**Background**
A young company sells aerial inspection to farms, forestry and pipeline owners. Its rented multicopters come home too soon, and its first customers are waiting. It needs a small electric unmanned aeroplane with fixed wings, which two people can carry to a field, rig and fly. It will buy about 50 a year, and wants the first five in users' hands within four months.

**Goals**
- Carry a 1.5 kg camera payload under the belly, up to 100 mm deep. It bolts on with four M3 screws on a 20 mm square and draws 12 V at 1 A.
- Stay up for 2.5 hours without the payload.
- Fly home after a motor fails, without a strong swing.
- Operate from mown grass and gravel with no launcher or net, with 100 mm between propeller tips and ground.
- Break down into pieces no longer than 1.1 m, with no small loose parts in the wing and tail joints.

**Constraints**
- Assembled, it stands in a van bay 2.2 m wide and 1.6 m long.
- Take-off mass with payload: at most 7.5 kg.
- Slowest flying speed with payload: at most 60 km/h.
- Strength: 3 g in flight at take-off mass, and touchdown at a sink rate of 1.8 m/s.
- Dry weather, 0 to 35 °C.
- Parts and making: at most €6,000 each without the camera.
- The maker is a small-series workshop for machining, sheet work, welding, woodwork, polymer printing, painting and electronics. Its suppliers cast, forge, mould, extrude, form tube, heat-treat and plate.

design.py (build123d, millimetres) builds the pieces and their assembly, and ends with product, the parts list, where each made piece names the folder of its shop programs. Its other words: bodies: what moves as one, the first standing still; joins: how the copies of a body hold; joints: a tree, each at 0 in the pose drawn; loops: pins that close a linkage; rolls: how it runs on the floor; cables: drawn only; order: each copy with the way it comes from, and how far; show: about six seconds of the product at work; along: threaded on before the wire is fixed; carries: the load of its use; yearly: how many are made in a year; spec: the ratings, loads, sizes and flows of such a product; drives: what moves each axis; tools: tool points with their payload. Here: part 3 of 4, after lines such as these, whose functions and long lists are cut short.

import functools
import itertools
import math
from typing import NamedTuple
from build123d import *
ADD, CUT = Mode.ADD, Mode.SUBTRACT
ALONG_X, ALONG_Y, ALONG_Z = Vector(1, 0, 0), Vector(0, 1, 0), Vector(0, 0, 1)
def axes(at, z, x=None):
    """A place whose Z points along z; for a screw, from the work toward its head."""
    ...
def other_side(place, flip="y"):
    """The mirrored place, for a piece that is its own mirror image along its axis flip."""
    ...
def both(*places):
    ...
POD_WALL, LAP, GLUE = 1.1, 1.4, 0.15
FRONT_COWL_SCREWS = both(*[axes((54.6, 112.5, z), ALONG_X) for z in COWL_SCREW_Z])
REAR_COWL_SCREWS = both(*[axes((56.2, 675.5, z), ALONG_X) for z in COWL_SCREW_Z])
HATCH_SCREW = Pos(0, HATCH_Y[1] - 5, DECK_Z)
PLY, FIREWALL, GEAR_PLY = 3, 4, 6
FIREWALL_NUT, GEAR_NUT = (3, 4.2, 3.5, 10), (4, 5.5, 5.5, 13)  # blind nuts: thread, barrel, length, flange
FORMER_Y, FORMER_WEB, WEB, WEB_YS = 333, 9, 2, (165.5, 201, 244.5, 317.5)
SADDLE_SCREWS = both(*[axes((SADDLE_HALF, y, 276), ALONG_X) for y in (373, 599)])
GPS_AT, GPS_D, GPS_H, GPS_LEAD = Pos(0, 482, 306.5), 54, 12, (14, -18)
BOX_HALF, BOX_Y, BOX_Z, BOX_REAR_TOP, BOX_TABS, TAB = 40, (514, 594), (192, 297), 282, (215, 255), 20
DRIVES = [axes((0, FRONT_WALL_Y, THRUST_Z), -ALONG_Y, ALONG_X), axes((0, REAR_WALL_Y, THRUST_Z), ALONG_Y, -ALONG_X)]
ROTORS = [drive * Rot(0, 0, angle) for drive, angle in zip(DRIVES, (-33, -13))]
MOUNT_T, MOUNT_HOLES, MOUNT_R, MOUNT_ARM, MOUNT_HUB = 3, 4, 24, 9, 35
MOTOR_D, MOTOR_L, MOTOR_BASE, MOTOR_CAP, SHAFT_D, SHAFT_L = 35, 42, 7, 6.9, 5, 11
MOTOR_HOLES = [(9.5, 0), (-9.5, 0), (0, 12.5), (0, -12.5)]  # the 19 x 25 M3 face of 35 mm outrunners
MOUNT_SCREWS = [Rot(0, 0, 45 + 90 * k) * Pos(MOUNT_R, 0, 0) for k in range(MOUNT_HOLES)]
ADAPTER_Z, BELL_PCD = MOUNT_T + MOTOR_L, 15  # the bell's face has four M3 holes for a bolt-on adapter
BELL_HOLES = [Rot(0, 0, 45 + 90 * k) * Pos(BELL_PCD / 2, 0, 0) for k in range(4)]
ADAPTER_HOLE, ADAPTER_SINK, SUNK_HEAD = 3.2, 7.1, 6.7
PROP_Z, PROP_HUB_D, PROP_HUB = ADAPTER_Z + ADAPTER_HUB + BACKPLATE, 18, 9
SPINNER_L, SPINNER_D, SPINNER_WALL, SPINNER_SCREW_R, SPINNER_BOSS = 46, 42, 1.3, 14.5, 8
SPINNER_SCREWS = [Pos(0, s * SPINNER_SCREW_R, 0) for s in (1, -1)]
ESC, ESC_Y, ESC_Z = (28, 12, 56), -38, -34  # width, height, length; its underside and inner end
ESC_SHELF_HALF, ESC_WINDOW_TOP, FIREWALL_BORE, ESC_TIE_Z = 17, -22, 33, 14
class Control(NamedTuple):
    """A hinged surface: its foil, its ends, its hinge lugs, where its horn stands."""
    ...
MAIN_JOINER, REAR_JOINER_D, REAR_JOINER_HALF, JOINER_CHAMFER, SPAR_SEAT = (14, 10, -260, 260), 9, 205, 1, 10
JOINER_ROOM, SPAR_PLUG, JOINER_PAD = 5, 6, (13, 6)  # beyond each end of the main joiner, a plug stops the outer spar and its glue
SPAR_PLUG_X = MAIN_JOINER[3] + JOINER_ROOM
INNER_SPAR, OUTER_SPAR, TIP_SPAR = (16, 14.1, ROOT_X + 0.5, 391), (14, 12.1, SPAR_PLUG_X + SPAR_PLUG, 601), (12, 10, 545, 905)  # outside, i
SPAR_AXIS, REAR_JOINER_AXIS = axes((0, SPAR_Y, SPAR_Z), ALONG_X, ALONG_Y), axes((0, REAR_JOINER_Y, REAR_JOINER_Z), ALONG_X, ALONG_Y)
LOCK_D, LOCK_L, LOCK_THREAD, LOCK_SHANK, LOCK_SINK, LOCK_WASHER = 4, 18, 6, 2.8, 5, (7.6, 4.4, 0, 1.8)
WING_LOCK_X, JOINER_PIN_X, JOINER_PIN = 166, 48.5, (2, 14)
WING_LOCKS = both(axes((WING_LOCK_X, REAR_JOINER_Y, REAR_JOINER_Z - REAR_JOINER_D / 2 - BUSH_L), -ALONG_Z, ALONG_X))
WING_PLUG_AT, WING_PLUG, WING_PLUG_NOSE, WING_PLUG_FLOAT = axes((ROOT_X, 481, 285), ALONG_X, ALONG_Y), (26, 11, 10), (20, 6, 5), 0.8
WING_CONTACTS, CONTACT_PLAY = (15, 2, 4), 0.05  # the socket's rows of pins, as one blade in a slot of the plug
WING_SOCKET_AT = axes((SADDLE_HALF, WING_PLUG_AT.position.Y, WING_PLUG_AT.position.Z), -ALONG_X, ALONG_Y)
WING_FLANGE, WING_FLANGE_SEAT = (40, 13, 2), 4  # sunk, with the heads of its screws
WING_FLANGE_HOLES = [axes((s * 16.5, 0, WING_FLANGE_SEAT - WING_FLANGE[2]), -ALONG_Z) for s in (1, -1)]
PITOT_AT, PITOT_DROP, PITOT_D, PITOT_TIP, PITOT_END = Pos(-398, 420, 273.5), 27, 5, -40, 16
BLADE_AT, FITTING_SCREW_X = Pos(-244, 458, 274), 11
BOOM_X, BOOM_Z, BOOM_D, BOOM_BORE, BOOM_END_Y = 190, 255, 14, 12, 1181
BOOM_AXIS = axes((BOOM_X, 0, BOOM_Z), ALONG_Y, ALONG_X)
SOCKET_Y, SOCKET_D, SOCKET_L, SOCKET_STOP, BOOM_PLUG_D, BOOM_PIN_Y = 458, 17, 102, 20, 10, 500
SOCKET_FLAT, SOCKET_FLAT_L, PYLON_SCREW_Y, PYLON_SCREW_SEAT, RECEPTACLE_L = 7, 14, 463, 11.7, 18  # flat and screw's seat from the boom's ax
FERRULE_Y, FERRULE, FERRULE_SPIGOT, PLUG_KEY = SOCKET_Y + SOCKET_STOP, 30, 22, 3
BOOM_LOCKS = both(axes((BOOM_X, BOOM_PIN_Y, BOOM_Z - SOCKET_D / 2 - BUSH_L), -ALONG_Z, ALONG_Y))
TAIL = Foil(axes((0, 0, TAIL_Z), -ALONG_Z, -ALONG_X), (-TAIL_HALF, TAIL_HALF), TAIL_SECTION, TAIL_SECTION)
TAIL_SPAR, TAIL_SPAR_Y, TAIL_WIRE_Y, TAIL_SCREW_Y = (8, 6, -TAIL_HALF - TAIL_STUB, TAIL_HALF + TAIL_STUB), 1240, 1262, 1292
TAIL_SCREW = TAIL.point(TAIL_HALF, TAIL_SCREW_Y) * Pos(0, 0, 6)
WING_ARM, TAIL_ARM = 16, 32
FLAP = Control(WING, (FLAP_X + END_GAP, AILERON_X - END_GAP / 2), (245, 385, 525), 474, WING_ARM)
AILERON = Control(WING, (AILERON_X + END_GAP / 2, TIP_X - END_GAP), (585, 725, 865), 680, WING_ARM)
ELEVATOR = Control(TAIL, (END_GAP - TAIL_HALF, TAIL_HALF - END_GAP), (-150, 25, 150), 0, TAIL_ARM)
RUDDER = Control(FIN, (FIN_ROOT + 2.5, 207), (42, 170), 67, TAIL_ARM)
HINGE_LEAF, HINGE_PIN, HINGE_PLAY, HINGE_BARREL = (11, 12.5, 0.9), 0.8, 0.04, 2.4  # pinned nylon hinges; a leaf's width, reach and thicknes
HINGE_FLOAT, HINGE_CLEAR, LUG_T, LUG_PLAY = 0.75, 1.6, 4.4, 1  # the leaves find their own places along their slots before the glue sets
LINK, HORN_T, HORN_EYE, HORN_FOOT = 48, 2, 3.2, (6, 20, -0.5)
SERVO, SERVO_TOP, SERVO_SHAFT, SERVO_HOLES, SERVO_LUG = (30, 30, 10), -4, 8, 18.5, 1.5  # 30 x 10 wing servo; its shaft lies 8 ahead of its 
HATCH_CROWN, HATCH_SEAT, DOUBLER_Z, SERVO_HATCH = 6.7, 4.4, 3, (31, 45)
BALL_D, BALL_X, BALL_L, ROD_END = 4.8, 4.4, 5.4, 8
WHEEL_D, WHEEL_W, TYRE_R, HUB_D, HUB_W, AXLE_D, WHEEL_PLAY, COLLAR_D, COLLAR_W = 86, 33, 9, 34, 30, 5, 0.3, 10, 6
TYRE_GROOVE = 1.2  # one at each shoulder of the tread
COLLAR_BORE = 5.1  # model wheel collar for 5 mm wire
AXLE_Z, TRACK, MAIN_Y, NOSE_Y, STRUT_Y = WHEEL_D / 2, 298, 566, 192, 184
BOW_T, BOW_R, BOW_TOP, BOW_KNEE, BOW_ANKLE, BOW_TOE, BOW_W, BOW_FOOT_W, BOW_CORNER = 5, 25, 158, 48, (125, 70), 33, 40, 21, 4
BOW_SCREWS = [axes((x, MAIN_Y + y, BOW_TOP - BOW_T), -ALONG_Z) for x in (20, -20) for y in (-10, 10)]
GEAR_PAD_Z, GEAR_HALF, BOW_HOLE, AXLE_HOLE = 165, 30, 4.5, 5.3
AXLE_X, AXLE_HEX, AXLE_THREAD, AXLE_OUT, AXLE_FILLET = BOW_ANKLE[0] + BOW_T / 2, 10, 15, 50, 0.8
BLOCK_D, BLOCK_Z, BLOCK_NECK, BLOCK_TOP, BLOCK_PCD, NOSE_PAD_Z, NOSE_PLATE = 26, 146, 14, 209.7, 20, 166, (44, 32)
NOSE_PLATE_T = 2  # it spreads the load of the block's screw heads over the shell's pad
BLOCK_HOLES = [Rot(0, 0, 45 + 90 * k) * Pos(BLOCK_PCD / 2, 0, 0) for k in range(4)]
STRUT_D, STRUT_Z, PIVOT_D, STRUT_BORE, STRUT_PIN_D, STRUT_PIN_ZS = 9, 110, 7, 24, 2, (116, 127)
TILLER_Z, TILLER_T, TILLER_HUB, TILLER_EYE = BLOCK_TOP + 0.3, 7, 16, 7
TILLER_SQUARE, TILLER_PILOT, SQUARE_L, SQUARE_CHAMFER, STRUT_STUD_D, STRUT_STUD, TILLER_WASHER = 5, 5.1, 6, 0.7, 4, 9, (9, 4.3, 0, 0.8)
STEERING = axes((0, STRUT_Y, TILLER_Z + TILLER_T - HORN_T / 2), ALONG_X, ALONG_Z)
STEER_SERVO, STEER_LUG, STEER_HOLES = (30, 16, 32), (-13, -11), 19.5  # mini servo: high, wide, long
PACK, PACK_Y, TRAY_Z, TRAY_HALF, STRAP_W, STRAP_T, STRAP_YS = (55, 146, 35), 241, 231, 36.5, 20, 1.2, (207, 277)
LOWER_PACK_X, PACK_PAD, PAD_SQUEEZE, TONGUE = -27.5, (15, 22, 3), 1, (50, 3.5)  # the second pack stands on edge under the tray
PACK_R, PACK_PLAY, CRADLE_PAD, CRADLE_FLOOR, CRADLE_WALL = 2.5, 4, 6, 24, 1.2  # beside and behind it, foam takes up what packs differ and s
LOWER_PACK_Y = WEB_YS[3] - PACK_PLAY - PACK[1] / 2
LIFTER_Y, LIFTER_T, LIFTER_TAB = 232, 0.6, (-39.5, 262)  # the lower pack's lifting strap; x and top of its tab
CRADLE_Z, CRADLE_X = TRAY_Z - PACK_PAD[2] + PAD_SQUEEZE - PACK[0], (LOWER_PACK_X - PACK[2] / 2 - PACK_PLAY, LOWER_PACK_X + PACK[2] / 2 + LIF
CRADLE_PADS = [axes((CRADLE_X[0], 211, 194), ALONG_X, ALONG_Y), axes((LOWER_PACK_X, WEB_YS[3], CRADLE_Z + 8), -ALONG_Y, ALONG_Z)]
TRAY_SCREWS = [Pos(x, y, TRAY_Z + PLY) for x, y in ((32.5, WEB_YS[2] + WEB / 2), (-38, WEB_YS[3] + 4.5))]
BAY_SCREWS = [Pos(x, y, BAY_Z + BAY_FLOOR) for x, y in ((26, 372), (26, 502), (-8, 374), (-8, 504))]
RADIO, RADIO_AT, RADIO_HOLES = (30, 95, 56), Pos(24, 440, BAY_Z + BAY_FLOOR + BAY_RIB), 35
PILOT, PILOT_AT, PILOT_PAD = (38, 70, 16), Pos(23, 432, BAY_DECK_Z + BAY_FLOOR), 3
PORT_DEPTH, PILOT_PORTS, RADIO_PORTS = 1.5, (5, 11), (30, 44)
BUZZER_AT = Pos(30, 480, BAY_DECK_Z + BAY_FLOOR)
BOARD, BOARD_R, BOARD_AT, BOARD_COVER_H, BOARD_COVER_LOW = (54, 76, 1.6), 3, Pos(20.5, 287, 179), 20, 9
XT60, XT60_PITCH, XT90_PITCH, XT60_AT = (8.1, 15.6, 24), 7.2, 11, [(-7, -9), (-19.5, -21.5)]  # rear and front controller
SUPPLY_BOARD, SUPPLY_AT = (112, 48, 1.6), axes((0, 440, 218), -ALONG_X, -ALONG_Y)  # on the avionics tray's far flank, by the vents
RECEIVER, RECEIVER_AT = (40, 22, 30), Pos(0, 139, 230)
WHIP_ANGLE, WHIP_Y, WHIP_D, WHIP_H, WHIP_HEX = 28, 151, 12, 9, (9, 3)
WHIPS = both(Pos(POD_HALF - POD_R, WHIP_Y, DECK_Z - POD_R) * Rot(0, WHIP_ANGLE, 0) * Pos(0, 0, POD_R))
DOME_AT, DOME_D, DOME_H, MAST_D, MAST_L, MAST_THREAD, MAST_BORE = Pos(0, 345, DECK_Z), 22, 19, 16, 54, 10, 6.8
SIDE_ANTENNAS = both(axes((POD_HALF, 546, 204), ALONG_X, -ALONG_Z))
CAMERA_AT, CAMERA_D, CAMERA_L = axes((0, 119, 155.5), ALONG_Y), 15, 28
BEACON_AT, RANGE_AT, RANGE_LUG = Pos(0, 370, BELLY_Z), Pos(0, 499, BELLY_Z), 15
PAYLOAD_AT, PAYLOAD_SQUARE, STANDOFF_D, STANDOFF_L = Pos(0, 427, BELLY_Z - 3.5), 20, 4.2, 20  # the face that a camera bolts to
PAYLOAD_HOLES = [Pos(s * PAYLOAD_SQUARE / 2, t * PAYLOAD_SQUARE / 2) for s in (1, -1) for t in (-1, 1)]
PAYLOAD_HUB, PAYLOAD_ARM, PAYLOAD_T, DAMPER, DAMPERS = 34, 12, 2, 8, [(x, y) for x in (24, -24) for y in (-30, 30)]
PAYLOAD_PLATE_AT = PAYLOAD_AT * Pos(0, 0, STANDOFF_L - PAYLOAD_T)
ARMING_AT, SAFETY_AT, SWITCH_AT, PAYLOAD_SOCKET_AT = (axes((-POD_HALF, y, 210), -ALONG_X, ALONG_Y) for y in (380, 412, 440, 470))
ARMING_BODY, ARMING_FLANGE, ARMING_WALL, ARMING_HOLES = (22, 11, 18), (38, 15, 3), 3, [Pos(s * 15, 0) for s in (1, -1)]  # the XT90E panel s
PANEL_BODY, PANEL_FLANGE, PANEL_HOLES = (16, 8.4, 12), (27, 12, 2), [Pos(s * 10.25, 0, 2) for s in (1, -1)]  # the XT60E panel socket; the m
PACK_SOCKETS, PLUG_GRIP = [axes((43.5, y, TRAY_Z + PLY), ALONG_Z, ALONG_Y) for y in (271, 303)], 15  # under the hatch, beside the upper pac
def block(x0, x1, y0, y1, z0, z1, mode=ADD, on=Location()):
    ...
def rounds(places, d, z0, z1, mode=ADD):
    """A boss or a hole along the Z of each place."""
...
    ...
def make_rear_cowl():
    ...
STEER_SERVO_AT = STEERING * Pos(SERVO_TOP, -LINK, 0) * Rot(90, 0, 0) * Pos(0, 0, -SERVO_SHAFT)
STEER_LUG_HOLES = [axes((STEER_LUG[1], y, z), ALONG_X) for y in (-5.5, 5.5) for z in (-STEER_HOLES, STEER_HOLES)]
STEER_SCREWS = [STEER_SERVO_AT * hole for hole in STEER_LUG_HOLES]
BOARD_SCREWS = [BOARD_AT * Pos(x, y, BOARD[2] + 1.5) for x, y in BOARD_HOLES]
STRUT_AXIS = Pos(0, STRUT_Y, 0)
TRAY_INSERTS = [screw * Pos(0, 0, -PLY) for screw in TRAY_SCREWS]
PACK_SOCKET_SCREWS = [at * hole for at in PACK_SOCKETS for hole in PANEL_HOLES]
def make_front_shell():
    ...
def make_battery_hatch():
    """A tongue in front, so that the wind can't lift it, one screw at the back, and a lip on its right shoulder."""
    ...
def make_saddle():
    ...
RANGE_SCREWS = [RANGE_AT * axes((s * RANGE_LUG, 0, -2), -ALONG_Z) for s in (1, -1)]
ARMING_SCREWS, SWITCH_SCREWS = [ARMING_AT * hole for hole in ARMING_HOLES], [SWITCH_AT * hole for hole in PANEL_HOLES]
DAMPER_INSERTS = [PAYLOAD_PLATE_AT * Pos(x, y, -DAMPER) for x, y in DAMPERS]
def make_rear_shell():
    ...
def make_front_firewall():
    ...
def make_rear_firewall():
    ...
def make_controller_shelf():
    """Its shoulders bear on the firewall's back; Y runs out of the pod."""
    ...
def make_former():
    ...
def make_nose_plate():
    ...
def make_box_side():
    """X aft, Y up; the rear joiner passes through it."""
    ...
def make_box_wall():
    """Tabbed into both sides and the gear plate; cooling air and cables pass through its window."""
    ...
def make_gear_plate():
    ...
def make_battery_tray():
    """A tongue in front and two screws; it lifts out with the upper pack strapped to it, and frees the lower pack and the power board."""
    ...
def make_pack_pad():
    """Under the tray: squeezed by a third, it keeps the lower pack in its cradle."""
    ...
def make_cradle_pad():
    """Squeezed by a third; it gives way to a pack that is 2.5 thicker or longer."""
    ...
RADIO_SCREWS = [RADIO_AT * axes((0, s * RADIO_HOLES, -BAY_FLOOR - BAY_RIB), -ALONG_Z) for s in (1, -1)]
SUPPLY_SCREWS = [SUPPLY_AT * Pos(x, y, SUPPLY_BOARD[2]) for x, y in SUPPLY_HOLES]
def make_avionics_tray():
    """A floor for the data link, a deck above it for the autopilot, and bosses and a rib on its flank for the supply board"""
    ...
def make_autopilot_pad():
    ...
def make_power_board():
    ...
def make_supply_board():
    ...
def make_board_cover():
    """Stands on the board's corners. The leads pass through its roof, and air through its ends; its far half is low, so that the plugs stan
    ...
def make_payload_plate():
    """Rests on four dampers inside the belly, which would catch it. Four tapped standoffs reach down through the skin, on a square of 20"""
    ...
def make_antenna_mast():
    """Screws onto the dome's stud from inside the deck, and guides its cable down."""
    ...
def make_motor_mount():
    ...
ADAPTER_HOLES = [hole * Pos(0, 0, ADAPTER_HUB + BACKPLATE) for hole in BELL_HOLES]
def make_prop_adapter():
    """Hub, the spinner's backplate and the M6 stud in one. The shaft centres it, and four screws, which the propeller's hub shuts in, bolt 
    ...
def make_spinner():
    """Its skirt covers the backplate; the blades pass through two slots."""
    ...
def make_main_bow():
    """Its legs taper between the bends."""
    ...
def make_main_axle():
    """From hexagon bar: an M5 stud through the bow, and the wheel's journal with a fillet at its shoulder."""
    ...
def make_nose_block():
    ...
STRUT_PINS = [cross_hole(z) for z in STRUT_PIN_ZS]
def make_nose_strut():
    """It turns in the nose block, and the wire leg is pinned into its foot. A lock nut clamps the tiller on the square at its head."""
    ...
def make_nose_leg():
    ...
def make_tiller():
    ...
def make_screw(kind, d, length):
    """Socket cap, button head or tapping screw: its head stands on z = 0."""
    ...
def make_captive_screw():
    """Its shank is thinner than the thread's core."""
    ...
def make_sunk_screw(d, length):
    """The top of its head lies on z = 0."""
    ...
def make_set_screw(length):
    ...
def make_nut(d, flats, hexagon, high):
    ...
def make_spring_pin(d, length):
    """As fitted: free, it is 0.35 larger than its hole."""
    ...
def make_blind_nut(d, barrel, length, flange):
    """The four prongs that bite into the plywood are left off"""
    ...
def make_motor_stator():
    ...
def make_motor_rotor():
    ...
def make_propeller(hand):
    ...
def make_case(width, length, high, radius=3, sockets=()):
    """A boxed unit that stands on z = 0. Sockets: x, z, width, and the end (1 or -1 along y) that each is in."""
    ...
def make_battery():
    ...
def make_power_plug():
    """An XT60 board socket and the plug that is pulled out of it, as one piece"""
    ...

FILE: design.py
def make_radio():
    with BuildPart() as radio:
        add(make_case(*RADIO, 2, [(0, z, 16, -1) for z in RADIO_PORTS]))
        rounds([axes((x, -RADIO[1] / 2, 16), -ALONG_Y) for x in (8, -6)], 6.3, 0, 7)
        rounds([Pos(0, s * RADIO_HOLES) for s in (1, -1)], 3, 0, 5, CUT)
        for z in (12, 44):
            block(RADIO[0] / 2 - 1, RADIO[0], -RADIO[1], RADIO[1], z - 1, z + 1, CUT)
    return radio.part


def make_strap(width, z0, z1, thick=STRAP_T, wide=STRAP_W):
    with BuildPart() as strap:
        extrude(plate(width + 2 * thick, z1 - z0 + 2 * thick, thick, axes((0, 0, (z0 + z1) / 2), ALONG_Y, ALONG_X)), wide / 2, both=True)
        block(-width / 2, width / 2, -wide, wide, z0, z1, CUT)
    return strap.part

def make_lifting_strap():
    """Closed round the lower pack; its tail stands up beside the tray."""
    (x, top), middle = LIFTER_TAB, axes((LOWER_PACK_X, 0, CRADLE_Z + PACK[0] / 2), ALONG_Y, ALONG_X)
    with BuildPart() as strap:
        for grow, mode in ((LIFTER_T, ADD), (0, CUT)):
            extrude(plate(PACK[2] + 2 * grow, PACK[0] + 2 * grow, PACK_R + grow, middle), STRAP_W / 2, both=True, mode=mode)
        block(x - LIFTER_T, x + LIFTER_T, -STRAP_W / 2, STRAP_W / 2, CRADLE_Z + PACK[0], top)
    return strap.part


def make_hinge_leaf(way):
    """The fixed leaf (way -1) has the outer barrels and the pin, the moving one (1) the middle barrel."""
    (width, reach, thick), pin, middle = HINGE_LEAF, [axes((0, 0, 0), ALONG_X)], 2
    with BuildPart() as leaf:
        block(-width / 2, width / 2, way * (HINGE_CLEAR - 0.2), way * reach, -thick / 2, thick / 2)
        for x0, x1 in [(-middle, middle)] if way > 0 else [(s * (middle + 0.05), s * width / 2) for s in (1, -1)]:
            block(x0, x1, 0, way * HINGE_CLEAR, -thick / 2, thick / 2)
            rounds(pin, HINGE_BARREL, x0, x1)
        rounds(pin, HINGE_PIN + HINGE_PLAY * (way > 0), -width / 2, width / 2, CUT if way > 0 else ADD)
    return leaf.part


def make_servo_case(size, lug):
    """About its middle; the shaft leaves its +X face, SERVO_SHAFT ahead."""
    with BuildPart() as case:
        block(-size[0] / 2, size[0] / 2, -size[1] / 2, size[1] / 2, -size[2] / 2, size[2] / 2)
        block(-8, 8, -SERVO_HOLES - 3, SERVO_HOLES + 3, -lug / 2, lug / 2)
        rounds(SERVO_SCREWS, 2.4, -lug, lug, CUT)
        rounds([axes((size[0] / 2, -SERVO_SHAFT, 0), ALONG_X)], 5.1, -3.1, 0, CUT)
    return case.part


def make_steering_case():
    high, wide, long = STEER_SERVO
    with BuildPart() as case:
        block(-high, 0, -wide / 2, wide / 2, -long / 2, long / 2)
        block(*STEER_LUG, -wide / 2, wide / 2, -STEER_HOLES - 3, STEER_HOLES + 3)
        rounds(STEER_LUG_HOLES, 2.4, -3, 0, CUT)
        rounds([axes((0, 0, SERVO_SHAFT), ALONG_X)], 5.1, -3.1, 0, CUT)
    return case.part


def make_servo_arm(arm):
    """The output shaft with its aluminium arm."""
    shaft = axes((0, 0, 0), ALONG_X, ALONG_Z)
    with BuildPart() as output:
        rounds([shaft], 5, SERVO_TOP - 3, 0)
        rounds([shaft], 7, SERVO_TOP + 0.1, HORN_T / 2)
        with BuildSketch(Plane(shaft)), Locations((arm / 2, 0)):
            SlotCenterToCenter(arm, 5.6)
        extrude(amount=HORN_T / 2, both=True)
        rounds([shaft * Pos(arm, 0)], 2, -HORN_T, HORN_T, CUT)
    return output.part


def make_link_ball():
    with BuildPart() as ball:
        with Locations((0, 0, BALL_X - HORN_T / 2)):
            Sphere(BALL_D / 2)
        rounds(HERE, 3.4, 0, 2)
        rounds(HERE, 6, BALL_L, 9, CUT)
        rounds(HERE, 2.1, 0, BALL_L, CUT)
    return ball.part


def make_link_socket():
    """About the ball's centre; the pushrod screws into its shank."""
    shank = [axes((0, 0, 0), ALONG_X)]
    with BuildPart() as socket:
        rounds(HERE, 7.4, -1.5, 1.5)
        rounds(shank, 4.2, 3, 2 * ROD_END)
        Sphere(BALL_D / 2 + 0.03, mode=CUT)
        rounds(shank, 2, ROD_END - 1, 2 * ROD_END, CUT)
    return socket.part


def make_tyre():
    with BuildPart() as tyre:
        rounds(HERE, WHEEL_D, -WHEEL_W / 2, WHEEL_W / 2)
        fillet(tyre.edges().filter_by(GeomType.CIRCLE), TYRE_R)
        rounds(HERE, HUB_D, -WHEEL_W, WHEEL_W, CUT)
        fillet([e for e in tyre.edges().filter_by(GeomType.CIRCLE) if abs(e.radius - HUB_D / 2) < 0.01], 2.5)
        with Locations(*[(0, 0, s * (WHEEL_W / 2 - TYRE_R - TYRE_GROOVE)) for s in (1, -1)]):
            Torus(WHEEL_D / 2, TYRE_GROOVE / 2, mode=CUT)
    return tyre.part


def make_wheel_hub():
    r, w, bore = HUB_D / 2, HUB_W / 2, AXLE_D / 2 + 0.1
    side = [(bore, w - 0.5), (bore + 0.5, w), (5.5, w), (6.5, w - 4), (r - 3, w - 4), (r - 2, w - 1), (r, w - 1)]
    with BuildPart() as hub:
        turned(*side, *((x, -z) for x, z in side[::-1]))
        rounds([Rot(0, 0, 72 * k) * Pos(10.3, 0) for k in range(5)], 6.5, -w, w, CUT)
    return hub.part


COLLAR_SET = axes((AXLE_D / 2, 0, COLLAR_W / 2), ALONG_X)


def make_collar():
    with BuildPart() as collar:
        add(tube(COLLAR_D, COLLAR_BORE, 0, COLLAR_W))
        rounds([COLLAR_SET], 3, -1, COLLAR_D, CUT)
    return collar.part


def make_knob(d, high, round_off, stem, reach):
    """A round unit on a stem through the skin."""
    with BuildPart() as knob:
        rounds(HERE, d, 0, high)
        fillet(knob.edges().group_by(Axis.Z)[-1], round_off)
        if stem:
            rounds(HERE, stem, -reach, 0)
    return knob.part


def make_stub_antenna():
    with BuildPart() as antenna:
        add(Pos(0, 0, WHIP_HEX[1]) * make_knob(WHIP_D, WHIP_H, 3, 6, WHIP_HEX[1] + 5))
        with BuildSketch():
            RegularPolygon(WHIP_HEX[0] / 2, 6, major_radius=False)
        extrude(amount=WHIP_HEX[1])
    return antenna.part


def make_side_antenna():
    knuckle = axes((0, 0, 5), (1, 0, 1))
    with BuildPart() as antenna:
        rounds(HERE, 6, -7, 0)
        rounds(HERE, 9, 0, 8)
        rounds([knuckle], 4, 0, 13)
        rounds([knuckle], 6.5, 12, 44)
    return antenna.part


def make_blade_antenna():
    with BuildPart() as antenna:
        extrude(plate(31, 14, 5), -2)
        for z, y, chord, half in ((-2, -1, 13, 3), (-29, 24, 5, 1.5)):
            with BuildSketch(Plane.XY.offset(z)), Locations((0, y)):
                Ellipse(half, chord)
        loft()
        rounds([Pos(s * FITTING_SCREW_X, 0, 0) for s in (1, -1)], 3.2, -3, 1, CUT)
    return antenna.part


def make_pitot_probe():
    with BuildPart() as probe:
        turned((0.6, PITOT_TIP), (1.4, PITOT_TIP), (PITOT_D / 2, PITOT_TIP + 5), (PITOT_D / 2, PITOT_END), (0.6, PITOT_END))
    return probe.part


def make_camera():
    r = CAMERA_D / 2
    with BuildPart() as camera:
        turned((0, 1), (r - 3, 1), (r - 2, 0), (r - 0.5, 0), (r, 0.5), (r, CAMERA_L), (0, CAMERA_L))
    return camera.part


def make_rangefinder():
    with BuildPart() as finder:
        extrude(plate(22, 30, 2), -17)
        extrude(plate(2 * RANGE_LUG + 7, 8, 3.5), -2)
        rounds([Pos(0, s * 7) for s in (1, -1)], 11, -17, -15.5, CUT)
        rounds([Pos(s * RANGE_LUG, 0) for s in (1, -1)], 3.2, -2, 0, CUT)
    return finder.part


def make_damper():
    with BuildPart() as damper:
        turned((1.5, 0), (4, 0), (4, DAMPER), (1.5, DAMPER), (1.5, DAMPER + 4), (0, DAMPER + 4), (0, 4), (1.5, 4))
    return damper.part


def connector_half():
    """Body and flange, behind the mating face."""
    w, h, deep = WING_PLUG
    block(-w / 2, w / 2, -h / 2, h / 2, 0, deep)
    extrude(plate(*WING_FLANGE[:2], 2.5, Pos(0, 0, WING_FLANGE_SEAT)), -WING_FLANGE[2])
    rounds(WING_FLANGE_HOLES, 2.6, -WING_FLANGE[2], 0, CUT)


def make_wing_plug():
    with BuildPart() as plug:
        connector_half()
        extrude(plate(*WING_PLUG_NOSE[:2], 1.5), -WING_PLUG_NOSE[2])
        chamfer(plug.edges().group_by(Axis.Z)[0], 1)
        extrude(plate(*(size + 2 * CONTACT_PLAY for size in WING_CONTACTS[:2]), 0.5), -WING_PLUG_NOSE[2], mode=CUT)
    return plug.part


def make_wing_socket():
    """Its contacts float in the shroud and follow the plug's nose, so that the joiners alone carry the wing."""
    with BuildPart() as socket:
        connector_half()
        extrude(plate(*(size + 2 * WING_PLUG_FLOAT for size in WING_PLUG_NOSE[:2]), 1.5), WING_PLUG_NOSE[2], mode=CUT)
        chamfer(socket.faces().sort_by(Axis.Z)[0].inner_wires()[0].edges(), 0.6)
        extrude(plate(*WING_CONTACTS[:2], 0.5, Pos(0, 0, WING_PLUG_NOSE[2])), -WING_CONTACTS[2])
    return socket.part


def make_boom_plug():
    with BuildPart() as plug:
        rounds(HERE, BOOM_PLUG_D - 0.1, 0, 8)
        rounds(HERE, 7, -7, 0)
        block(0.05 - PLUG_KEY / 2, PLUG_KEY / 2 - 0.05, 0.6 - BOOM_D / 2, 0, 0, PLUG_KEY)
    return plug.part


def make_boom_receptacle():
    """A screw's tip in its pocket clocks and holds it."""
    with BuildPart() as receptacle:
        rounds(HERE, BOOM_PLUG_D - 0.1, -RECEPTACLE_L, 0)
        rounds(HERE, 7.2, -7.3, 0, CUT)
        lead_ins(HERE, 7.2, 0.5)
        rounds([under_boom(PYLON_SCREW_Y - FERRULE_Y)], 3.1, 3.1, BOOM_PLUG_D, CUT)
    return receptacle.part


def power_socket(body, face):
    """A shroud whose mouth lies at z = face."""
    w, h, deep = body
    block(-w / 2, w / 2, -h / 2, h / 2, -deep, face)
    block(1.2 - w / 2, w / 2 - 1.2, 1.2 - h / 2, h / 2 - 1.2, face - 8, face, CUT)


def panel_flange():
    extrude(plate(*PANEL_FLANGE[:2], 3), PANEL_FLANGE[2])
    rounds(PANEL_HOLES, 2.6, -PANEL_FLANGE[2], 0, CUT)


def make_pack_socket():
    with BuildPart() as socket:
        panel_flange()
        power_socket(PANEL_BODY, PANEL_FLANGE[2])
    return socket.part


def make_arming_socket():
    with BuildPart() as socket:
        extrude(plate(*ARMING_FLANGE[:2], 3, Pos(0, 0, -ARMING_WALL)), -ARMING_FLANGE[2])
        rounds(ARMING_HOLES, 3, -ARMING_BODY[2], 0, CUT)
        power_socket(ARMING_BODY, 0)
    return socket.part


def make_hand_plug(body, eye=0):
    """It stands on its socket's mouth; the arming plug has an eye for a streamer."""
    w, h, _ = body
    with BuildPart() as plug:
        block(1.17 - w / 2, w / 2 - 1.17, 1.17 - h / 2, h / 2 - 1.17, -8, 0)
        extrude(plate(w, h, 2), PLUG_GRIP)
        if eye:
            rounds([axes((0, 0, PLUG_GRIP - 5), ALONG_Y)], eye, -h, h, CUT)
    return plug.part


def make_main_switch():
    w, h, deep = PANEL_BODY
    with BuildPart() as switch:
        panel_flange()
        block(-w / 2, w / 2, -h / 2, h / 2, -deep, 0)
        block(-5, 5, -2.2, 2.2, 0.5, PANEL_FLANGE[2], CUT)
        block(0.5, 4.8, -2, 2, 0, PANEL_FLANGE[2] + 4)
    return switch.part


# ================================================================ Where the copies stand
class Station(NamedTuple):
    """One servo with its linkage; mirrored if it lies across the aircraft from the one that is drawn."""

    name: str
    horn: Location
    arm: float
    travel: tuple
    control: Control = None
    mirrored: bool = False

    def side(self, place, flip="y"):
        return other_side(place, flip) if self.mirrored else place

    def at(self, local=Location(), flip="y"):
        return self.side(self.horn * local, flip)

    def servo(self, local=Location(), flip="y"):
        return self.side(linkage(self.control)[1] * local, flip)

    def leaves(self, places):
        return [self.side(at, "x") for at in places(self.control)]

    def eyes(self, x):
        """On the servo's arm and on the horn, each with its X toward the other."""
        return [self.at(axes((x, y, self.arm), ALONG_X, way)) for y, way in ((-LINK, ALONG_Y), (0, -ALONG_Y))]


def station(name, control, travel, mirrored=False):
    return Station(name, linkage(control)[0], control.arm, travel, control, mirrored)


SURFACES = [
    station("left flap", FLAP, (-30, 0)), station("right flap", FLAP, (-30, 0), True),
    station("left aileron", AILERON, (-15, 20)), station("right aileron", AILERON, (-15, 20), True),
    station("elevator", ELEVATOR, (-20, 20)), station("right rudder", RUDDER, (-25, 25)), station("left rudder", RUDDER, (-25, 25), True),
]
STATIONS = [*SURFACES, Station("steering", STEERING, WING_ARM, (-30, 30))]
WING_STATIONS, TAIL_STATIONS = SURFACES[:4], SURFACES[4:]
SHAFT, HORN_AT = Pos(0, -LINK, 0), axes((0, 0, 0), ALONG_X, ALONG_Y)

WHEELS = [axes((0, NOSE_Y, AXLE_Z), ALONG_X, -ALONG_Z), *both(axes((TRACK / 2, MAIN_Y, AXLE_Z), ALONG_X, -ALONG_Z))]
COLLARS = [wheel * Pos(0, 0, HUB_W / 2 + WHEEL_PLAY) for wheel in WHEELS]
AXLES = both(axes((AXLE_X, MAIN_Y, AXLE_Z), ALONG_X))
FITTING_SCREWS = [at * axes((s * FITTING_SCREW_X, 0, -2), -ALONG_Z) for at in (PITOT_AT, BLADE_AT) for s in (1, -1)]
ESC_AT = axes((0, ESC_Y, 0), ALONG_Y, -ALONG_X)
UPPER_PACK, LOWER_PACK = Pos(0, PACK_Y, TRAY_Z + PLY), Pos(LOWER_PACK_X - PACK[2] / 2, LOWER_PACK_Y, CRADLE_Z + PACK[0] / 2) * Rot(0, 90, 0)
PACK_PADS = [Pos(LOWER_PACK_X, PACK_Y + s * (PACK[1] - PACK_PAD[1] - 4) / 2, TRAY_Z - PACK_PAD[2]) for s in (1, -1)]
PYLONS = [Location(), Pos(-2 * BOOM_X, 0, 0)]
WING_FLANGE_SCREWS = [at * hole for at in both(WING_PLUG_AT, WING_SOCKET_AT) for hole in WING_FLANGE_HOLES]


if __name__ == "__main__":
    cap, button, tapping = (functools.partial(make_screw, kind) for kind in ("cap", "button", "tapping"))
    firewall_at, insert = Pos(0, 0, -FIREWALL), tube(4, 3, -4, 0)
    copies = lambda piece, places: [place * piece for place in places]
    on_drives = lambda piece, *places: [drive * place * piece for drive in DRIVES for place in places]
    on_rotors = lambda piece, *places: [rotor * place * piece for rotor in ROTORS for place in places]
    on_booms = lambda piece, place: [pylon * BOOM_AXIS * place * piece for pylon in PYLONS]
    assembly = Compound(children=[
        make_front_shell(),  # Front shell-1
        make_rear_shell(),  # Rear shell-1
        make_front_cowl(),  # Front cowl-1
        make_rear_cowl(),  # Rear cowl-1
        *copies(tapping(2.2, 6.5), FRONT_COWL_SCREWS + REAR_COWL_SCREWS),  # Cowl screw
        make_battery_hatch(),  # Battery hatch-1
        HATCH_SCREW * button(3, 6),  # Hatch screw-1
        HATCH_SCREW * Pos(0, 0, -POD_WALL) * insert,  # Insert-1
        make_saddle(),  # Saddle-1
        *copies(tapping(2.9, 9.5), SADDLE_SCREWS),  # Saddle screw
        DRIVES[0] * firewall_at * make_front_firewall(),  # Front firewall-1
        DRIVES[1] * firewall_at * make_rear_firewall(),  # Rear firewall-1
        Location(across(FORMER_Y + PLY)) * make_former(),  # Former-1
        STRUT_AXIS * Pos(0, 0, NOSE_PAD_Z) * make_nose_plate(),  # Nose plate-1
        Pos(0, 0, GEAR_PAD_Z) * make_gear_plate(),  # Gear plate-1
        *copies(make_box_wall(), [Location(across(y)) for y in (BOX_Y[0] + PLY, BOX_Y[1])]),  # Box wall
        *copies(make_box_side(), [Location(Plane.YZ.offset(x)) for x in (BOX_HALF - PLY, -BOX_HALF)]),  # Box side

        *on_drives(make_blind_nut(*FIREWALL_NUT), *[at * firewall_at * Rot(180, 0, 0) for at in MOUNT_SCREWS]),  # Firewall nut
        *on_drives(make_motor_mount(), Location()),  # Motor mount
        *on_drives(cap(3, 8), *[at * Pos(0, 0, MOUNT_T) for at in MOUNT_SCREWS]),  # Mount screw
        *on_drives(make_motor_stator(), Pos(0, 0, MOUNT_T)),  # Motor stator
        *on_drives(button(3, 8), *[axes((*hole, 0), -ALONG_Z) for hole in MOTOR_HOLES]),  # Motor screw
        *on_rotors(make_motor_rotor(), Pos(0, 0, MOUNT_T)),  # Motor rotor
        *on_rotors(make_prop_adapter(), Pos(0, 0, ADAPTER_Z)),  # Propeller adapter
        *on_rotors(make_sunk_screw(3, 20), *[at * Pos(0, 0, ADAPTER_Z + (SUNK_HEAD - ADAPTER_SINK) / 2) for at in ADAPTER_HOLES]),  # Adapter screw
        ROTORS[0] * Pos(0, 0, PROP_Z) * make_propeller(1),  # Nose propeller-1
        ROTORS[1] * Pos(0, 0, PROP_Z) * make_propeller(-1),  # Rear propeller-1
        *on_rotors(tube(12, 6.4, 0, 1.6), Pos(0, 0, PROP_Z + PROP_HUB)),  # Propeller washer
        *on_rotors(make_nut(6, 10, 5.2, 7), Pos(0, 0, PROP_Z + PROP_HUB + 1.6)),  # Propeller nut
        *on_rotors(make_spinner(), Pos(0, 0, PROP_Z)),  # Spinner
        *on_rotors(cap(2.5, 12), *[at * Pos(0, 0, PROP_Z + SPINNER_BOSS) for at in SPINNER_SCREWS]),  # Spinner screw
        *on_drives(make_controller_shelf(), ESC_AT * Pos(0, 0, -PLY)),  # Controller shelf
        *on_drives(make_case(ESC[0], ESC[2], ESC[1]), ESC_AT * Pos(0, ESC_Z + ESC[2] / 2)),  # Motor controller
        *on_drives(make_strap(ESC[0], -PLY, ESC[1], 1, 4.6), ESC_AT * Pos(0, ESC_TIE_Z)),  # Cable tie

        make_left_wing_root(),  # Left wing root-1
        make_right_wing_root(),  # Right wing root-1
        make_left_wing_middle(),  # Left wing middle-1
        make_right_wing_middle(),  # Right wing middle-1
        make_left_wing_outer(),  # Left wing outer-1
        make_right_wing_outer(),  # Right wing outer-1
        make_left_winglet(),  # Left winglet-1
        make_right_winglet(),  # Right winglet-1
        make_left_flap(),  # Left flap-1
        make_right_flap(),  # Right flap-1
        make_left_aileron(),  # Left aileron-1
        make_right_aileron(),  # Right aileron-1
        *copies(make_inner_spar(), both(SPAR_AXIS)),  # Inner spar
        *copies(make_spar_plug(), both(SPAR_AXIS * Pos(0, 0, SPAR_PLUG_X))),  # Spar plug
        *copies(make_joiner_pad(), both(SPAR_AXIS * Pos(0, 0, SPAR_PLUG_X - JOINER_PAD[1]))),  # Joiner pad
        *copies(tube(*OUTER_SPAR), both(SPAR_AXIS)),  # Outer spar
        *copies(tube(*TIP_SPAR), both(SPAR_AXIS)),  # Tip spar
        SPAR_AXIS * make_main_joiner(),  # Main joiner-1
        REAR_JOINER_AXIS * make_rear_joiner(),  # Rear joiner-1
        REAR_JOINER_AXIS * cross_hole(JOINER_PIN_X) * make_spring_pin(*JOINER_PIN),  # Joiner pin-1
        *copies(make_wing_lock_bush(), WING_LOCKS),  # Wing lock bush
        *copies(tube(*LOCK_WASHER), WING_LOCKS + BOOM_LOCKS),  # Lock washer
        *copies(make_captive_screw(), [at * Pos(0, 0, LOCK_WASHER[3]) for at in WING_LOCKS]),  # Wing lock screw
        *copies(make_wing_plug(), both(WING_PLUG_AT)),  # Wing plug
        *copies(make_wing_socket(), both(WING_SOCKET_AT)),  # Wing socket
        *copies(tapping(2.2, 6.5), WING_FLANGE_SCREWS + SWITCH_SCREWS + PACK_SOCKET_SCREWS),  # Flange screw
        PITOT_AT * make_pitot_mast(),  # Pitot mast-1
        PITOT_AT * axes((0, 0, -PITOT_DROP), ALONG_Y) * make_pitot_probe(),  # Pitot probe-1
        BLADE_AT * make_blade_antenna(),  # Blade antenna-1
        *copies(tapping(2.9, 9.5), FITTING_SCREWS),  # Fitting screw

        *copies(make_pylon_nose(), PYLONS),  # Pylon nose
        *copies(button(3, 8), both(PYLON_SCREW)),  # Pylon screw
        *on_booms(make_boom_socket(), Pos(0, 0, SOCKET_Y)),  # Boom socket
        *on_booms(make_boom_receptacle(), Pos(0, 0, FERRULE_Y)),  # Boom receptacle
        *on_booms(make_boom_plug(), Pos(0, 0, FERRULE_Y)),  # Boom plug
        *on_booms(make_boom_ferrule(), Pos(0, 0, FERRULE_Y)),  # Boom ferrule
        *on_booms(tube(BOOM_D, BOOM_BORE, FERRULE_Y + FERRULE, BOOM_END_Y), Location()),  # Boom
        *copies(make_boom_lock_bush(), BOOM_LOCKS),  # Boom lock bush
        *copies(make_captive_screw(), [at * Pos(0, 0, LOCK_WASHER[3]) for at in BOOM_LOCKS]),  # Boom pin
        make_tailplane(),  # Tailplane-1
        make_elevator(),  # Elevator-1
        make_right_fin(),  # Right fin-1
        make_left_fin(),  # Left fin-1
        make_right_rudder(),  # Right rudder-1
        make_left_rudder(),  # Left rudder-1
        TAIL.point(0, TAIL_SPAR_Y) * tube(*TAIL_SPAR),  # Tail spar-1
        *copies(tube(4, 3, -6, 0), both(TAIL_SCREW * Pos(0, 0, -6))),  # Tail insert
        *copies(cap(3, 12), both(TAIL_SCREW)),  # Tail screw

        *copies(make_hinge_leaf(-1), [at for s in SURFACES for at in s.leaves(fixed_leaves)]),  # Fixed hinge leaf
        *copies(make_hinge_leaf(1), [at for s in SURFACES for at in s.leaves(moving_leaves)]),  # Moving hinge leaf
        *copies(make_servo_case(SERVO, SERVO_LUG), [s.servo(flip="z") for s in SURFACES]),  # Servo
        *copies(make_servo_arm(WING_ARM), [s.at(SHAFT) for s in WING_STATIONS]),  # Wing servo arm
        *copies(make_servo_arm(TAIL_ARM), [s.at(SHAFT) for s in TAIL_STATIONS]),  # Tail servo arm
        *copies(make_servo_hatch(), [s.servo() for s in SURFACES]),  # Servo hatch
        *copies(tapping(2.2, 9.5), [*(s.servo(at * Pos(0, 0, HATCH_SEAT)) for s in SURFACES for at in SERVO_SCREWS), *STEER_SCREWS]),  # Servo screw
        *copies(make_wing_horn(), [s.at(HORN_AT, "z") * Pos(0, 0, -HORN_T / 2) for s in WING_STATIONS]),  # Wing horn
        *copies(make_tail_horn(), [s.at(HORN_AT, "z") * Pos(0, 0, -HORN_T / 2) for s in TAIL_STATIONS]),  # Tail horn
        *copies(make_link_ball(), [eye for s in STATIONS for eye in s.eyes(HORN_T / 2)]),  # Link ball
        *copies(make_link_socket(), [eye for s in STATIONS for eye in s.eyes(BALL_X)]),  # Link socket
        *copies(cap(2, 8), [eye for s in STATIONS for eye in s.eyes(HORN_T / 2 + BALL_L)]),  # Link screw
        *copies(make_knob(2, LINK - 2 * ROD_END, 0.2, 0, 0), [s.at(axes((BALL_X, -ROD_END, s.arm), ALONG_Y)) * Pos(0, 0, 2 * ROD_END - LINK) for s in STATIONS]),  # Pushrod
        *copies(make_nut(2, 4, 1.6, 1.6), [eye * axes((2 * ROD_END, 0, 0), ALONG_X, ALONG_Y) for s in STATIONS for eye in s.eyes(BALL_X)]),  # Pushrod nut

        Pos(0, MAIN_Y, 0) * make_main_bow(),  # Main bow-1
        *copies(button(4, 20), BOW_SCREWS),  # Bow screw
        *copies(make_blind_nut(*GEAR_NUT), [Pos(at.position.X, at.position.Y, GEAR_PAD_Z + GEAR_PLY) for at in BOW_SCREWS]),  # Gear nut
        *copies(make_main_axle(), AXLES),  # Main axle
        *copies(make_nut(5, 8, 4.7, 6.2), [axle * Pos(0, 0, -BOW_T) * Rot(180, 0, 0) for axle in AXLES]),  # Axle nut
        *copies(make_tyre(), WHEELS),  # Tyre
        *copies(make_wheel_hub(), WHEELS),  # Wheel hub
        *copies(make_collar(), COLLARS),  # Collar
        *copies(make_set_screw(4), [collar * COLLAR_SET * Pos(0, 0, 4) for collar in COLLARS]),  # Set screw
        WHEELS[0] * Pos(0, 0, -HUB_W / 2 - WHEEL_PLAY - 1) * tube(10, 5.3, 0, 1),  # Wheel washer-1
        STRUT_AXIS * make_nose_block(),  # Nose block-1
        *copies(cap(3, 20), [STRUT_AXIS * hole * Pos(0, 0, NOSE_PAD_Z + NOSE_PLATE_T) for hole in BLOCK_HOLES]),  # Block screw
        STRUT_AXIS * make_nose_strut(),  # Nose strut-1
        make_nose_leg(),  # Nose leg-1
        *copies(make_spring_pin(STRUT_PIN_D, 8), [STRUT_AXIS * pin for pin in STRUT_PINS]),  # Spring pin
        STRUT_AXIS * Pos(0, 0, TILLER_Z) * make_tiller(),  # Tiller-1
        STRUT_AXIS * Pos(0, 0, TILLER_Z + TILLER_T) * tube(*TILLER_WASHER),  # Tiller washer-1
        STRUT_AXIS * Pos(0, 0, TILLER_Z + TILLER_T + TILLER_WASHER[3]) * make_nut(STRUT_STUD_D, 7, 3.2, 5),  # Tiller nut-1
        STEER_SERVO_AT * make_steering_case(),  # Steering servo-1
        STEERING * SHAFT * make_servo_arm(WING_ARM),  # Steering servo arm-1

        Pos(0, PACK_Y, TRAY_Z) * make_battery_tray(),  # Battery tray-1
        *copies(make_pack_pad(), PACK_PADS),  # Pack pad
        *copies(make_cradle_pad(), CRADLE_PADS),  # Cradle pad
        *copies(button(3, 8), TRAY_SCREWS),  # Battery tray screw
        make_avionics_tray(),  # Avionics tray-1
        *copies(tapping(2.9, 9.5), BAY_SCREWS + BOARD_SCREWS + SUPPLY_SCREWS + RANGE_SCREWS),  # Equipment screw

        *copies(make_battery(), [UPPER_PACK, LOWER_PACK]),  # Battery
        *copies(make_strap(PACK[0], TRAY_Z, TRAY_Z + PLY + PACK[2]), [Pos(0, y, 0) for y in STRAP_YS]),  # Strap
        Pos(0, LIFTER_Y, 0) * make_lifting_strap(),  # Lifting strap-1
        *copies(make_pack_socket(), PACK_SOCKETS),  # Pack socket
        *copies(make_hand_plug(PANEL_BODY), [at * Pos(0, 0, PANEL_FLANGE[2]) for at in PACK_SOCKETS]),  # Pack plug
        BOARD_AT * make_power_board(),  # Power board-1
        *copies(make_power_plug(), [BOARD_AT * Pos(*at, BOARD[2]) for at in XT60_AT]),  # Power plug
        BOARD_AT * make_board_cover(),  # Board cover-1
        ARMING_AT * make_arming_socket(),  # Arming socket-1
        *copies(button(3, 6), ARMING_SCREWS),  # Arming screw
        ARMING_AT * make_hand_plug(ARMING_BODY, 6),  # Arming plug-1
        SUPPLY_AT * make_supply_board(),  # Supply board-1
        SWITCH_AT * make_main_switch(),  # Main switch-1
        SAFETY_AT * make_knob(11, 3, 1.5, 8, 10),  # Safety switch-1
        RADIO_AT * make_radio(),  # Data link-1
        *copies(button(3, 8), RADIO_SCREWS),  # Data link screw
        PILOT_AT * make_autopilot_pad(),  # Autopilot pad-1
        PILOT_AT * Pos(0, 0, PILOT_PAD) * make_case(*PILOT, 3, [(x, z, 9, end) for x in (-11, 0, 11) for z in PILOT_PORTS for end in (1, -1)]),  # Autopilot-1
        BUZZER_AT * make_knob(13, 9, 3, 0, 0),  # Buzzer-1
        GPS_AT * make_knob(GPS_D, GPS_H, 1.5, 0, 0),  # Satellite receiver-1
        RECEIVER_AT * make_case(*RECEIVER, 3, [(0, 8, 14, 1)]),  # Control receiver-1
        *copies(make_stub_antenna(), WHIPS),  # Stub antenna
        DOME_AT * make_knob(DOME_D, DOME_H, 7, 8, 9),  # Dome antenna-1
        DOME_AT * Pos(0, 0, -POD_WALL) * make_antenna_mast(),  # Antenna mast-1
        *copies(make_side_antenna(), SIDE_ANTENNAS),  # Link antenna
        *copies(make_nut(6, 10, 3, 3), [at * Pos(0, 0, -POD_WALL) * Rot(180, 0, 0) for at in SIDE_ANTENNAS]),  # Antenna nut
        CAMERA_AT * make_camera(),  # Chin camera-1
        BEACON_AT * Rot(180, 0, 0) * make_knob(14, 7, 4, 6, 6),  # Beacon-1
        RANGE_AT * make_rangefinder(),  # Rangefinder-1
        *copies(insert, DAMPER_INSERTS + TRAY_INSERTS),  # Insert
        PAYLOAD_SOCKET_AT * make_boom_receptacle(),  # Payload socket-1
        *copies(make_damper(), [at * Pos(0, 0, DAMPER) * Rot(180, 0, 0) for at in DAMPER_INSERTS]),  # Damper
        PAYLOAD_PLATE_AT * make_payload_plate(),  # Payload plate-1
        *copies(tube(STANDOFF_D, 3, 0, STANDOFF_L), [PAYLOAD_AT * hole * Pos(0, 0, STANDOFF_L) * Rot(180, 0, 0) for hole in PAYLOAD_HOLES]),  # Payload standoff
        *copies(button(3, 5), [PAYLOAD_PLATE_AT * Pos(x, y, PAYLOAD_T) for x, y in DAMPERS]),  # Payload screw
    ])


# ================================================================ The product
PAINT, ANODISED, BLACK = "#66768f paint", "black anodised aluminium", "black plastic"


def made(name, material, finish):
    return {name: {"folder": name.lower().replace(" ", "_"), "material": material, "finish": finish}}


def unit(what, grams, finish=BLACK, material="plastic", threads=()):
    return {"bought": what, "grams": grams, "finish": finish, "material": material, **({"threads": list(threads)} if threads else {})}


def thread(d, start, end, male=False):
    return {"male": male, "d": d, "pitch": {2: 0.4, 3: 0.5, 4: 0.7, 6: 1, 8: 1.25}[d], "from": list(start), "to": list(end)}


def carbon(what, outside, inside, z0, z1):
    return unit(f"carbon fibre {what}, {abs(z1 - z0):.0f} long", round(math.pi / 4 * (outside**2 - inside**2) * abs(z1 - z0) * 1.55e-3, 1), "#2b2b2d plastic", "carbon fibre")


def numbered(name, *numbers):
    return [f"{name}-{n}" for n in numbers]


def several(name, count, k=0):
    """The kth set of so many copies."""
    return numbered(name, *range(k * count + 1, (k + 1) * count + 1))


def spot(place, *point):
    return [round(v, 3) for v in (place * Pos(*point)).position]


def way(place, *direction):
    return [round(v, 5) for v in (place * Pos(*direction)).position - place.position]


def out(place):
    return way(place, 0, 0, 1)


MOTOR = "brushless outrunner motor 3542, 850 rpm/V, 14.8 V 500 W, two shielded ball bearings"
WING_SERVO = "digital wing servo 30 x 10, metal gears 300:1, ball bearing, potentiometer, 6 V, 0.55 N m at stall, with arm"
STEERING_SERVO = "digital mini servo, metal gears, ball bearing, potentiometer, 6 V, 0.7 N m at stall, with arm"
WHEEL, BALL_LINK, HINGE = "model aircraft wheel 86 x 33, bore 5", "ball link M2, 4.8 ball", "pinned nylon hinge 11 x 25, with a captive steel pin"
SIDES = ("Left", "Right")
SKINS = ["Front shell", "Rear shell", "Front cowl", "Rear cowl", "Battery hatch", "Saddle", "Spinner", "Tailplane", "Elevator", "Servo hatch",
         *(f"{side} {part}" for side in SIDES for part in ("wing root", "wing middle", "wing outer", "winglet", "flap", "aileron", "fin", "rudder"))]
MADE = [
    *((name, "PA12", PAINT) for name in SKINS),
    ("Pylon nose", "PA12", BLACK), ("Pitot mast", "PA12", "#7d858c plastic"), ("Avionics tray", "PA12", "dark grey plastic"), ("Board cover", "PA12", "grey plastic"), ("Spar plug", "PA12", "white plastic"),
    *((name, "plywood", "plywood") for name in ("Former", "Gear plate", "Controller shelf")),
    *((name, "plywood", "#9c6242 paint") for name in ("Box wall", "Box side")),
    *((name, "plywood", "black paint") for name in ("Front firewall", "Rear firewall", "Battery tray")),
    ("Motor mount", "aluminium 6061-T6", "#c9ab62 anodised aluminium"), ("Main bow", "aluminium 7075-T6", "black paint"),
    *((name, "aluminium 6061-T6", ANODISED) for name in ("Tiller", "Boom socket", "Boom ferrule")),
    *((name, "aluminium 6061-T6", "aluminium") for name in ("Propeller adapter", "Wing horn", "Tail horn", "Payload plate", "Nose plate")),
    *((name, "aluminium 7075-T6", "aluminium") for name in ("Nose strut", "Rear joiner", "Wing lock bush", "Boom lock bush")),
    *((name, "alloy steel 42CrMo4", "zinc steel") for name in ("Nose leg", "Main axle")),
    ("Nose block", "acetal (POM)", BLACK), ("Antenna mast", "acetal (POM)", BLACK), *((name, "foam", "black foam") for name in ("Autopilot pad", "Pack pad", "Cradle pad", "Joiner pad")),
    *((name, "FR4", "green") for name in ("Power board", "Supply board")),
]
STANDARD = {  # machine screws without a lock nut go in with medium threadlocker, but for those of hatch and battery tray, which are undone in the field; it is not drawn
    "Cowl screw": "TAPPING 2.2x6.5", "Flange screw": "TAPPING 2.2x6.5", "Servo screw": "TAPPING 2.2x9.5",
    "Saddle screw": "TAPPING 2.9x9.5", "Fitting screw": "TAPPING 2.9x9.5", "Equipment screw": "TAPPING 2.9x9.5",
    "Hatch screw": "ISO7380 M3x6", "Battery tray screw": "ISO7380 M3x8", "Motor screw": "ISO7380 M3x8", "Data link screw": "ISO7380 M3x8",
    "Payload screw": "ISO7380 M3x5", "Bow screw": "ISO7380 M4x20", "Arming screw": "ISO7380 M3x6", "Pylon screw": "ISO7380 M3x8", "Adapter screw": "ISO10642 M3x20",
    "Mount screw": "ISO4762 M3x8", "Spinner screw": "ISO4762 M2.5x12", "Tail screw": "ISO4762 M3x12", "Link screw": "ISO4762 M2x8", "Block screw": "ISO4762 M3x20",
    "Set screw": "ISO4026 M3x4", "Insert": "INSERT M3x4", "Tail insert": "INSERT M3x6", "Payload standoff": f"STANDOFF M3x{STANDOFF_L}",
    "Propeller washer": "ISO7089 M6", "Wheel washer": "ISO7089 M5", "Tiller washer": "ISO7089 M4",
    "Propeller nut": "ISO7040 M6", "Axle nut": "ISO7040 M5", "Tiller nut": "ISO10511 M4", "Antenna nut": "ISO4035 M6", "Pushrod nut": "ISO4032 M2",
}
ARM_THREAD = lambda arm: [thread(2, (-HORN_T / 2, 0, arm), (HORN_T / 2, 0, arm))]
UNITS = {
    "Motor stator": unit(MOTOR, 72, "#c9ab62 paint", "aluminium", [thread(3, (*hole, 0), (*hole, 6)) for hole in MOTOR_HOLES]),
    "Motor rotor": unit(MOTOR, 55, "#c9ab62 paint", "steel", [thread(3, spot(hole, 0, 0, MOTOR_L), spot(hole, 0, 0, MOTOR_L - MOTOR_CAP)) for hole in BELL_HOLES]),
    "Nose propeller": unit("propeller 9.5 x 7 in, right-hand", 17, "#878d8e plastic", "PA6-GF30"),
    "Rear propeller": unit("propeller 9.5 x 7 in, left-hand", 17, "#6c7378 plastic", "PA6-GF30"),
    "Motor controller": unit("brushless speed controller 4S 50 A, sensorless", 42, "#8a7560 plastic"),
    "Cable tie": {**unit("cable tie 4.6 x 120", 0.6, material="PA6"), "flexible": True},
    "Firewall nut": unit("blind nut M3, pronged", 1, "zinc steel", "steel", [thread(3, (0, 0, 1), (0, 0, -3.5))]),
    "Gear nut": unit("blind nut M4, pronged", 1.8, "zinc steel", "steel", [thread(4, (0, 0, 1), (0, 0, -5.5))]),
    "Spring pin": unit("slotted spring pin ISO 8752 2 x 8", 0.12, "stainless steel", "stainless spring steel"),
    "Joiner pin": unit("slotted spring pin ISO 8752 2 x 14", 0.2, "stainless steel", "stainless spring steel"),
    **dict.fromkeys(("Wing lock screw", "Boom pin"), unit(f"captive socket cap screw DIN 7964 M{LOCK_D}x{LOCK_L}, self-locking by a nylon patch", 1.9, "stainless steel", "stainless steel",
                                                          [thread(LOCK_D, (0, 0, LOCK_THREAD - LOCK_L), (0, 0, -LOCK_L), True)])),
    "Lock washer": unit(f"wedge-locking washer pair DIN 25201 for M{LOCK_D}, glued together", 0.4, "zinc steel", "steel"),
    "Inner spar": carbon("telescopic tube 16 x 14", *INNER_SPAR), "Outer spar": carbon("telescopic tube 14 x 12", *OUTER_SPAR), "Tip spar": carbon("tube 12 x 10", *TIP_SPAR),
    "Main joiner": carbon("tube 14 x 10", *MAIN_JOINER),
    "Boom": carbon("tube 14 x 12", BOOM_D, BOOM_BORE, FERRULE_Y + FERRULE, BOOM_END_Y), "Tail spar": carbon("tube 8 x 6", *TAIL_SPAR),
    **dict.fromkeys(("Fixed hinge leaf", "Moving hinge leaf"), unit(HINGE, 0.2, "light grey plastic", "PA6")),
    "Servo": unit(WING_SERVO, 19, material="aluminium"),
    "Wing servo arm": unit(WING_SERVO, 2, "#5b6878 paint", "aluminium", ARM_THREAD(WING_ARM)), "Tail servo arm": unit(WING_SERVO, 2.5, "#5b6878 paint", "aluminium", ARM_THREAD(TAIL_ARM)),
    "Steering servo": unit(STEERING_SERVO, 30), "Steering servo arm": unit(STEERING_SERVO, 2, "aluminium", "aluminium", ARM_THREAD(WING_ARM)),
    "Link ball": unit(BALL_LINK, 0.4, "brass", "brass"), "Link socket": unit(BALL_LINK, 0.3, "light grey plastic", "PA6", [thread(2, (ROD_END - 1, 0, 0), (2 * ROD_END, 0, 0))]),
    "Pushrod": unit(f"threaded steel pushrod M2 x {LINK - 2 * ROD_END}", 0.7, "stainless steel", "stainless steel", [thread(2, (0, 0, 0), (0, 0, LINK - 2 * ROD_END), True)]),
    "Tyre": unit(WHEEL, 32, "#38383a rubber", "foam rubber"), "Wheel hub": unit(WHEEL, 16, material="PA6"),
    "Collar": unit(f"model wheel collar {COLLAR_BORE} x {COLLAR_D} x {COLLAR_W}, tapped M3", 2.6, "stainless steel", "stainless steel", [thread(3, spot(COLLAR_SET, 0, 0, 0), spot(COLLAR_SET, 0, 0, (COLLAR_D - AXLE_D) / 2))]),
    "Battery": unit("lithium polymer battery pack 4S 14.8 V 10000 mAh, semi-solid cells, with protection board and thermistor", 590, "#d2a418 plastic"),
    "Strap": unit("hook-and-loop strap 20 x 250", 4, "black fabric", "fabric"), "Lifting strap": unit("thin hook-and-loop strap 20 x 250", 3, "red fabric", "fabric"),
    "Power plug": unit("XT60 connector 60 A, board socket with its plug", 7, "yellow plastic", "brass"),
    "Pack socket": unit("XT60E panel socket 60 A", 6, "yellow plastic"), "Pack plug": unit("XT60 plug 60 A", 4, "yellow plastic"),
    "Arming socket": unit("XT90E panel socket 90 A, with M3 nuts in its flange", 12, "yellow plastic", threads=[thread(3, spot(hole, 0, 0, -ARMING_WALL), spot(hole, 0, 0, -ARMING_WALL - ARMING_FLANGE[2])) for hole in ARMING_HOLES]),
    "Arming plug": unit("XT90-S arming loop plug 90 A, anti-spark, with a precharge resistor", 14, "red plastic"),
    "Main switch": unit("panel slide switch 30 V 0.5 A", 4),
    "Safety switch": unit("safety push switch with lamp, 3.3 V", 3, "red plastic"),
    "Wing plug": unit("keyed blind-mate drawer connector, 18 pins 3 A, flanged plug", 5, "green plastic"),
    "Wing socket": unit("keyed blind-mate drawer connector, 18 pins 3 A, flanged socket that floats by 0.8", 5, "green plastic"),
    "Boom plug": unit("keyed round connector, 6 pins 3 A, plug", 2), **dict.fromkeys(("Boom receptacle", "Payload socket"), unit("keyed round connector, 6 pins 3 A, socket", 2)),
    "Data link": unit("video, telemetry and control link module 7.4 to 30 V 8 W", 175, "#8b8b8d paint", "aluminium", [thread(3, (0, s * RADIO_HOLES, 0), (0, s * RADIO_HOLES, 5)) for s in (1, -1)]),
    "Autopilot": unit("autopilot 5 V 2.5 W with inertial unit, barometer and 12 servo outputs on two rails", 45, "#4b4654 plastic"),
    "Buzzer": unit("buzzer 5 V", 2, "red plastic"), "Satellite receiver": unit("satellite receiver with compass 5 V 0.5 W", 28, "#4a4a48 plastic"),
    "Control receiver": unit("radio-control receiver 5 V 1 W", 25, "dark grey plastic"),
    "Stub antenna": unit("stub antenna 2.4 GHz", 2), "Blade antenna": unit("transponder receiver 1090 MHz in a blade antenna, 5 V 0.3 W", 6, "#55667a plastic"),
    "Dome antenna": unit("telemetry dome antenna with modem 5 V 1 W, M8 stud", 12, "white plastic", threads=[thread(8, (0, 0, 0), (0, 0, -9), True)]),
    "Link antenna": unit("angled whip antenna 2.4 GHz, M6 bulkhead", 5, "white plastic", threads=[thread(6, (0, 0, 0), (0, 0, -7), True)]),
    "Pitot probe": unit("pitot-static probe with digital airspeed sensor 5 V", 6, "#6b6f72 paint", "aluminium"),
    "Chin camera": unit("bullet camera 12 V 1 W", 12, "light grey plastic", "aluminium"), "Beacon": unit("LED beacon 5 V 1 W", 3, "white plastic"),
    "Rangefinder": unit("laser rangefinder 5 V 0.6 W", 12),
    "Damper": unit("rubber bobbin mount 8 x 8, M3 male and female", 1.5, "black rubber", "rubber", [thread(3, (0, 0, DAMPER), (0, 0, DAMPER + 4), True), thread(3, (0, 0, 0), (0, 0, 4))]),
}

UP, DOWN, FORE, AFT, LEFT, RIGHT = [0, 0, 1], [0, 0, -1], [0, -1, 0], [0, 1, 0], [1, 0, 0], [-1, 0, 0]
OUTWARD = (LEFT, RIGHT)
bodies, joins, joints, loops, drives, order = {"airframe": ["Rear shell-1"]}, [], [], [], [], []


def put(names, direction=None, travel=40, **more):
    return {"put": [names] if isinstance(names, str) else names, **({"from": direction, "travel": travel} if direction else {}), **more}


def group(name, *steps):
    order.append({"group": name, "steps": list(steps)})
    return "@" + name


def join(how, *pairs):
    joins.extend([a, b, how] for a, b in pairs)


def hinge(name, on, place, axis, travel=None, moves=None):
    joints.append({"name": name, "type": "hinge", "on": on, "moves": moves or name, "at": spot(place, 0, 0, 0), "axis": axis, **({"range": list(travel)} if travel else {})})


# ---------------------------------------------------------------- Servos and linkages
SERVO_ARMS = [*several("Wing servo arm", 4), *several("Tail servo arm", 3), "Steering servo arm-1"]
SERVO_CASES = [*several("Servo", 7), "Steering servo-1"]
HORNS = [*several("Wing horn", 4), *several("Tail horn", 3), "Tiller-1"]
HINGED_TO = ["Left wing middle-1", "Right wing middle-1", "Left wing outer-1", "Right wing outer-1", "Tailplane-1", "Right fin-1", "Left fin-1"]
NOSE_GEAR = ["Nose strut-1", "Nose leg-1", "Tiller washer-1", "Tiller nut-1", "Wheel washer-1", "Collar-1", "Set screw-1", *several("Spring pin", 2)]
servo_steps, link_steps, hinge_numbers = [], [], itertools.count(1)
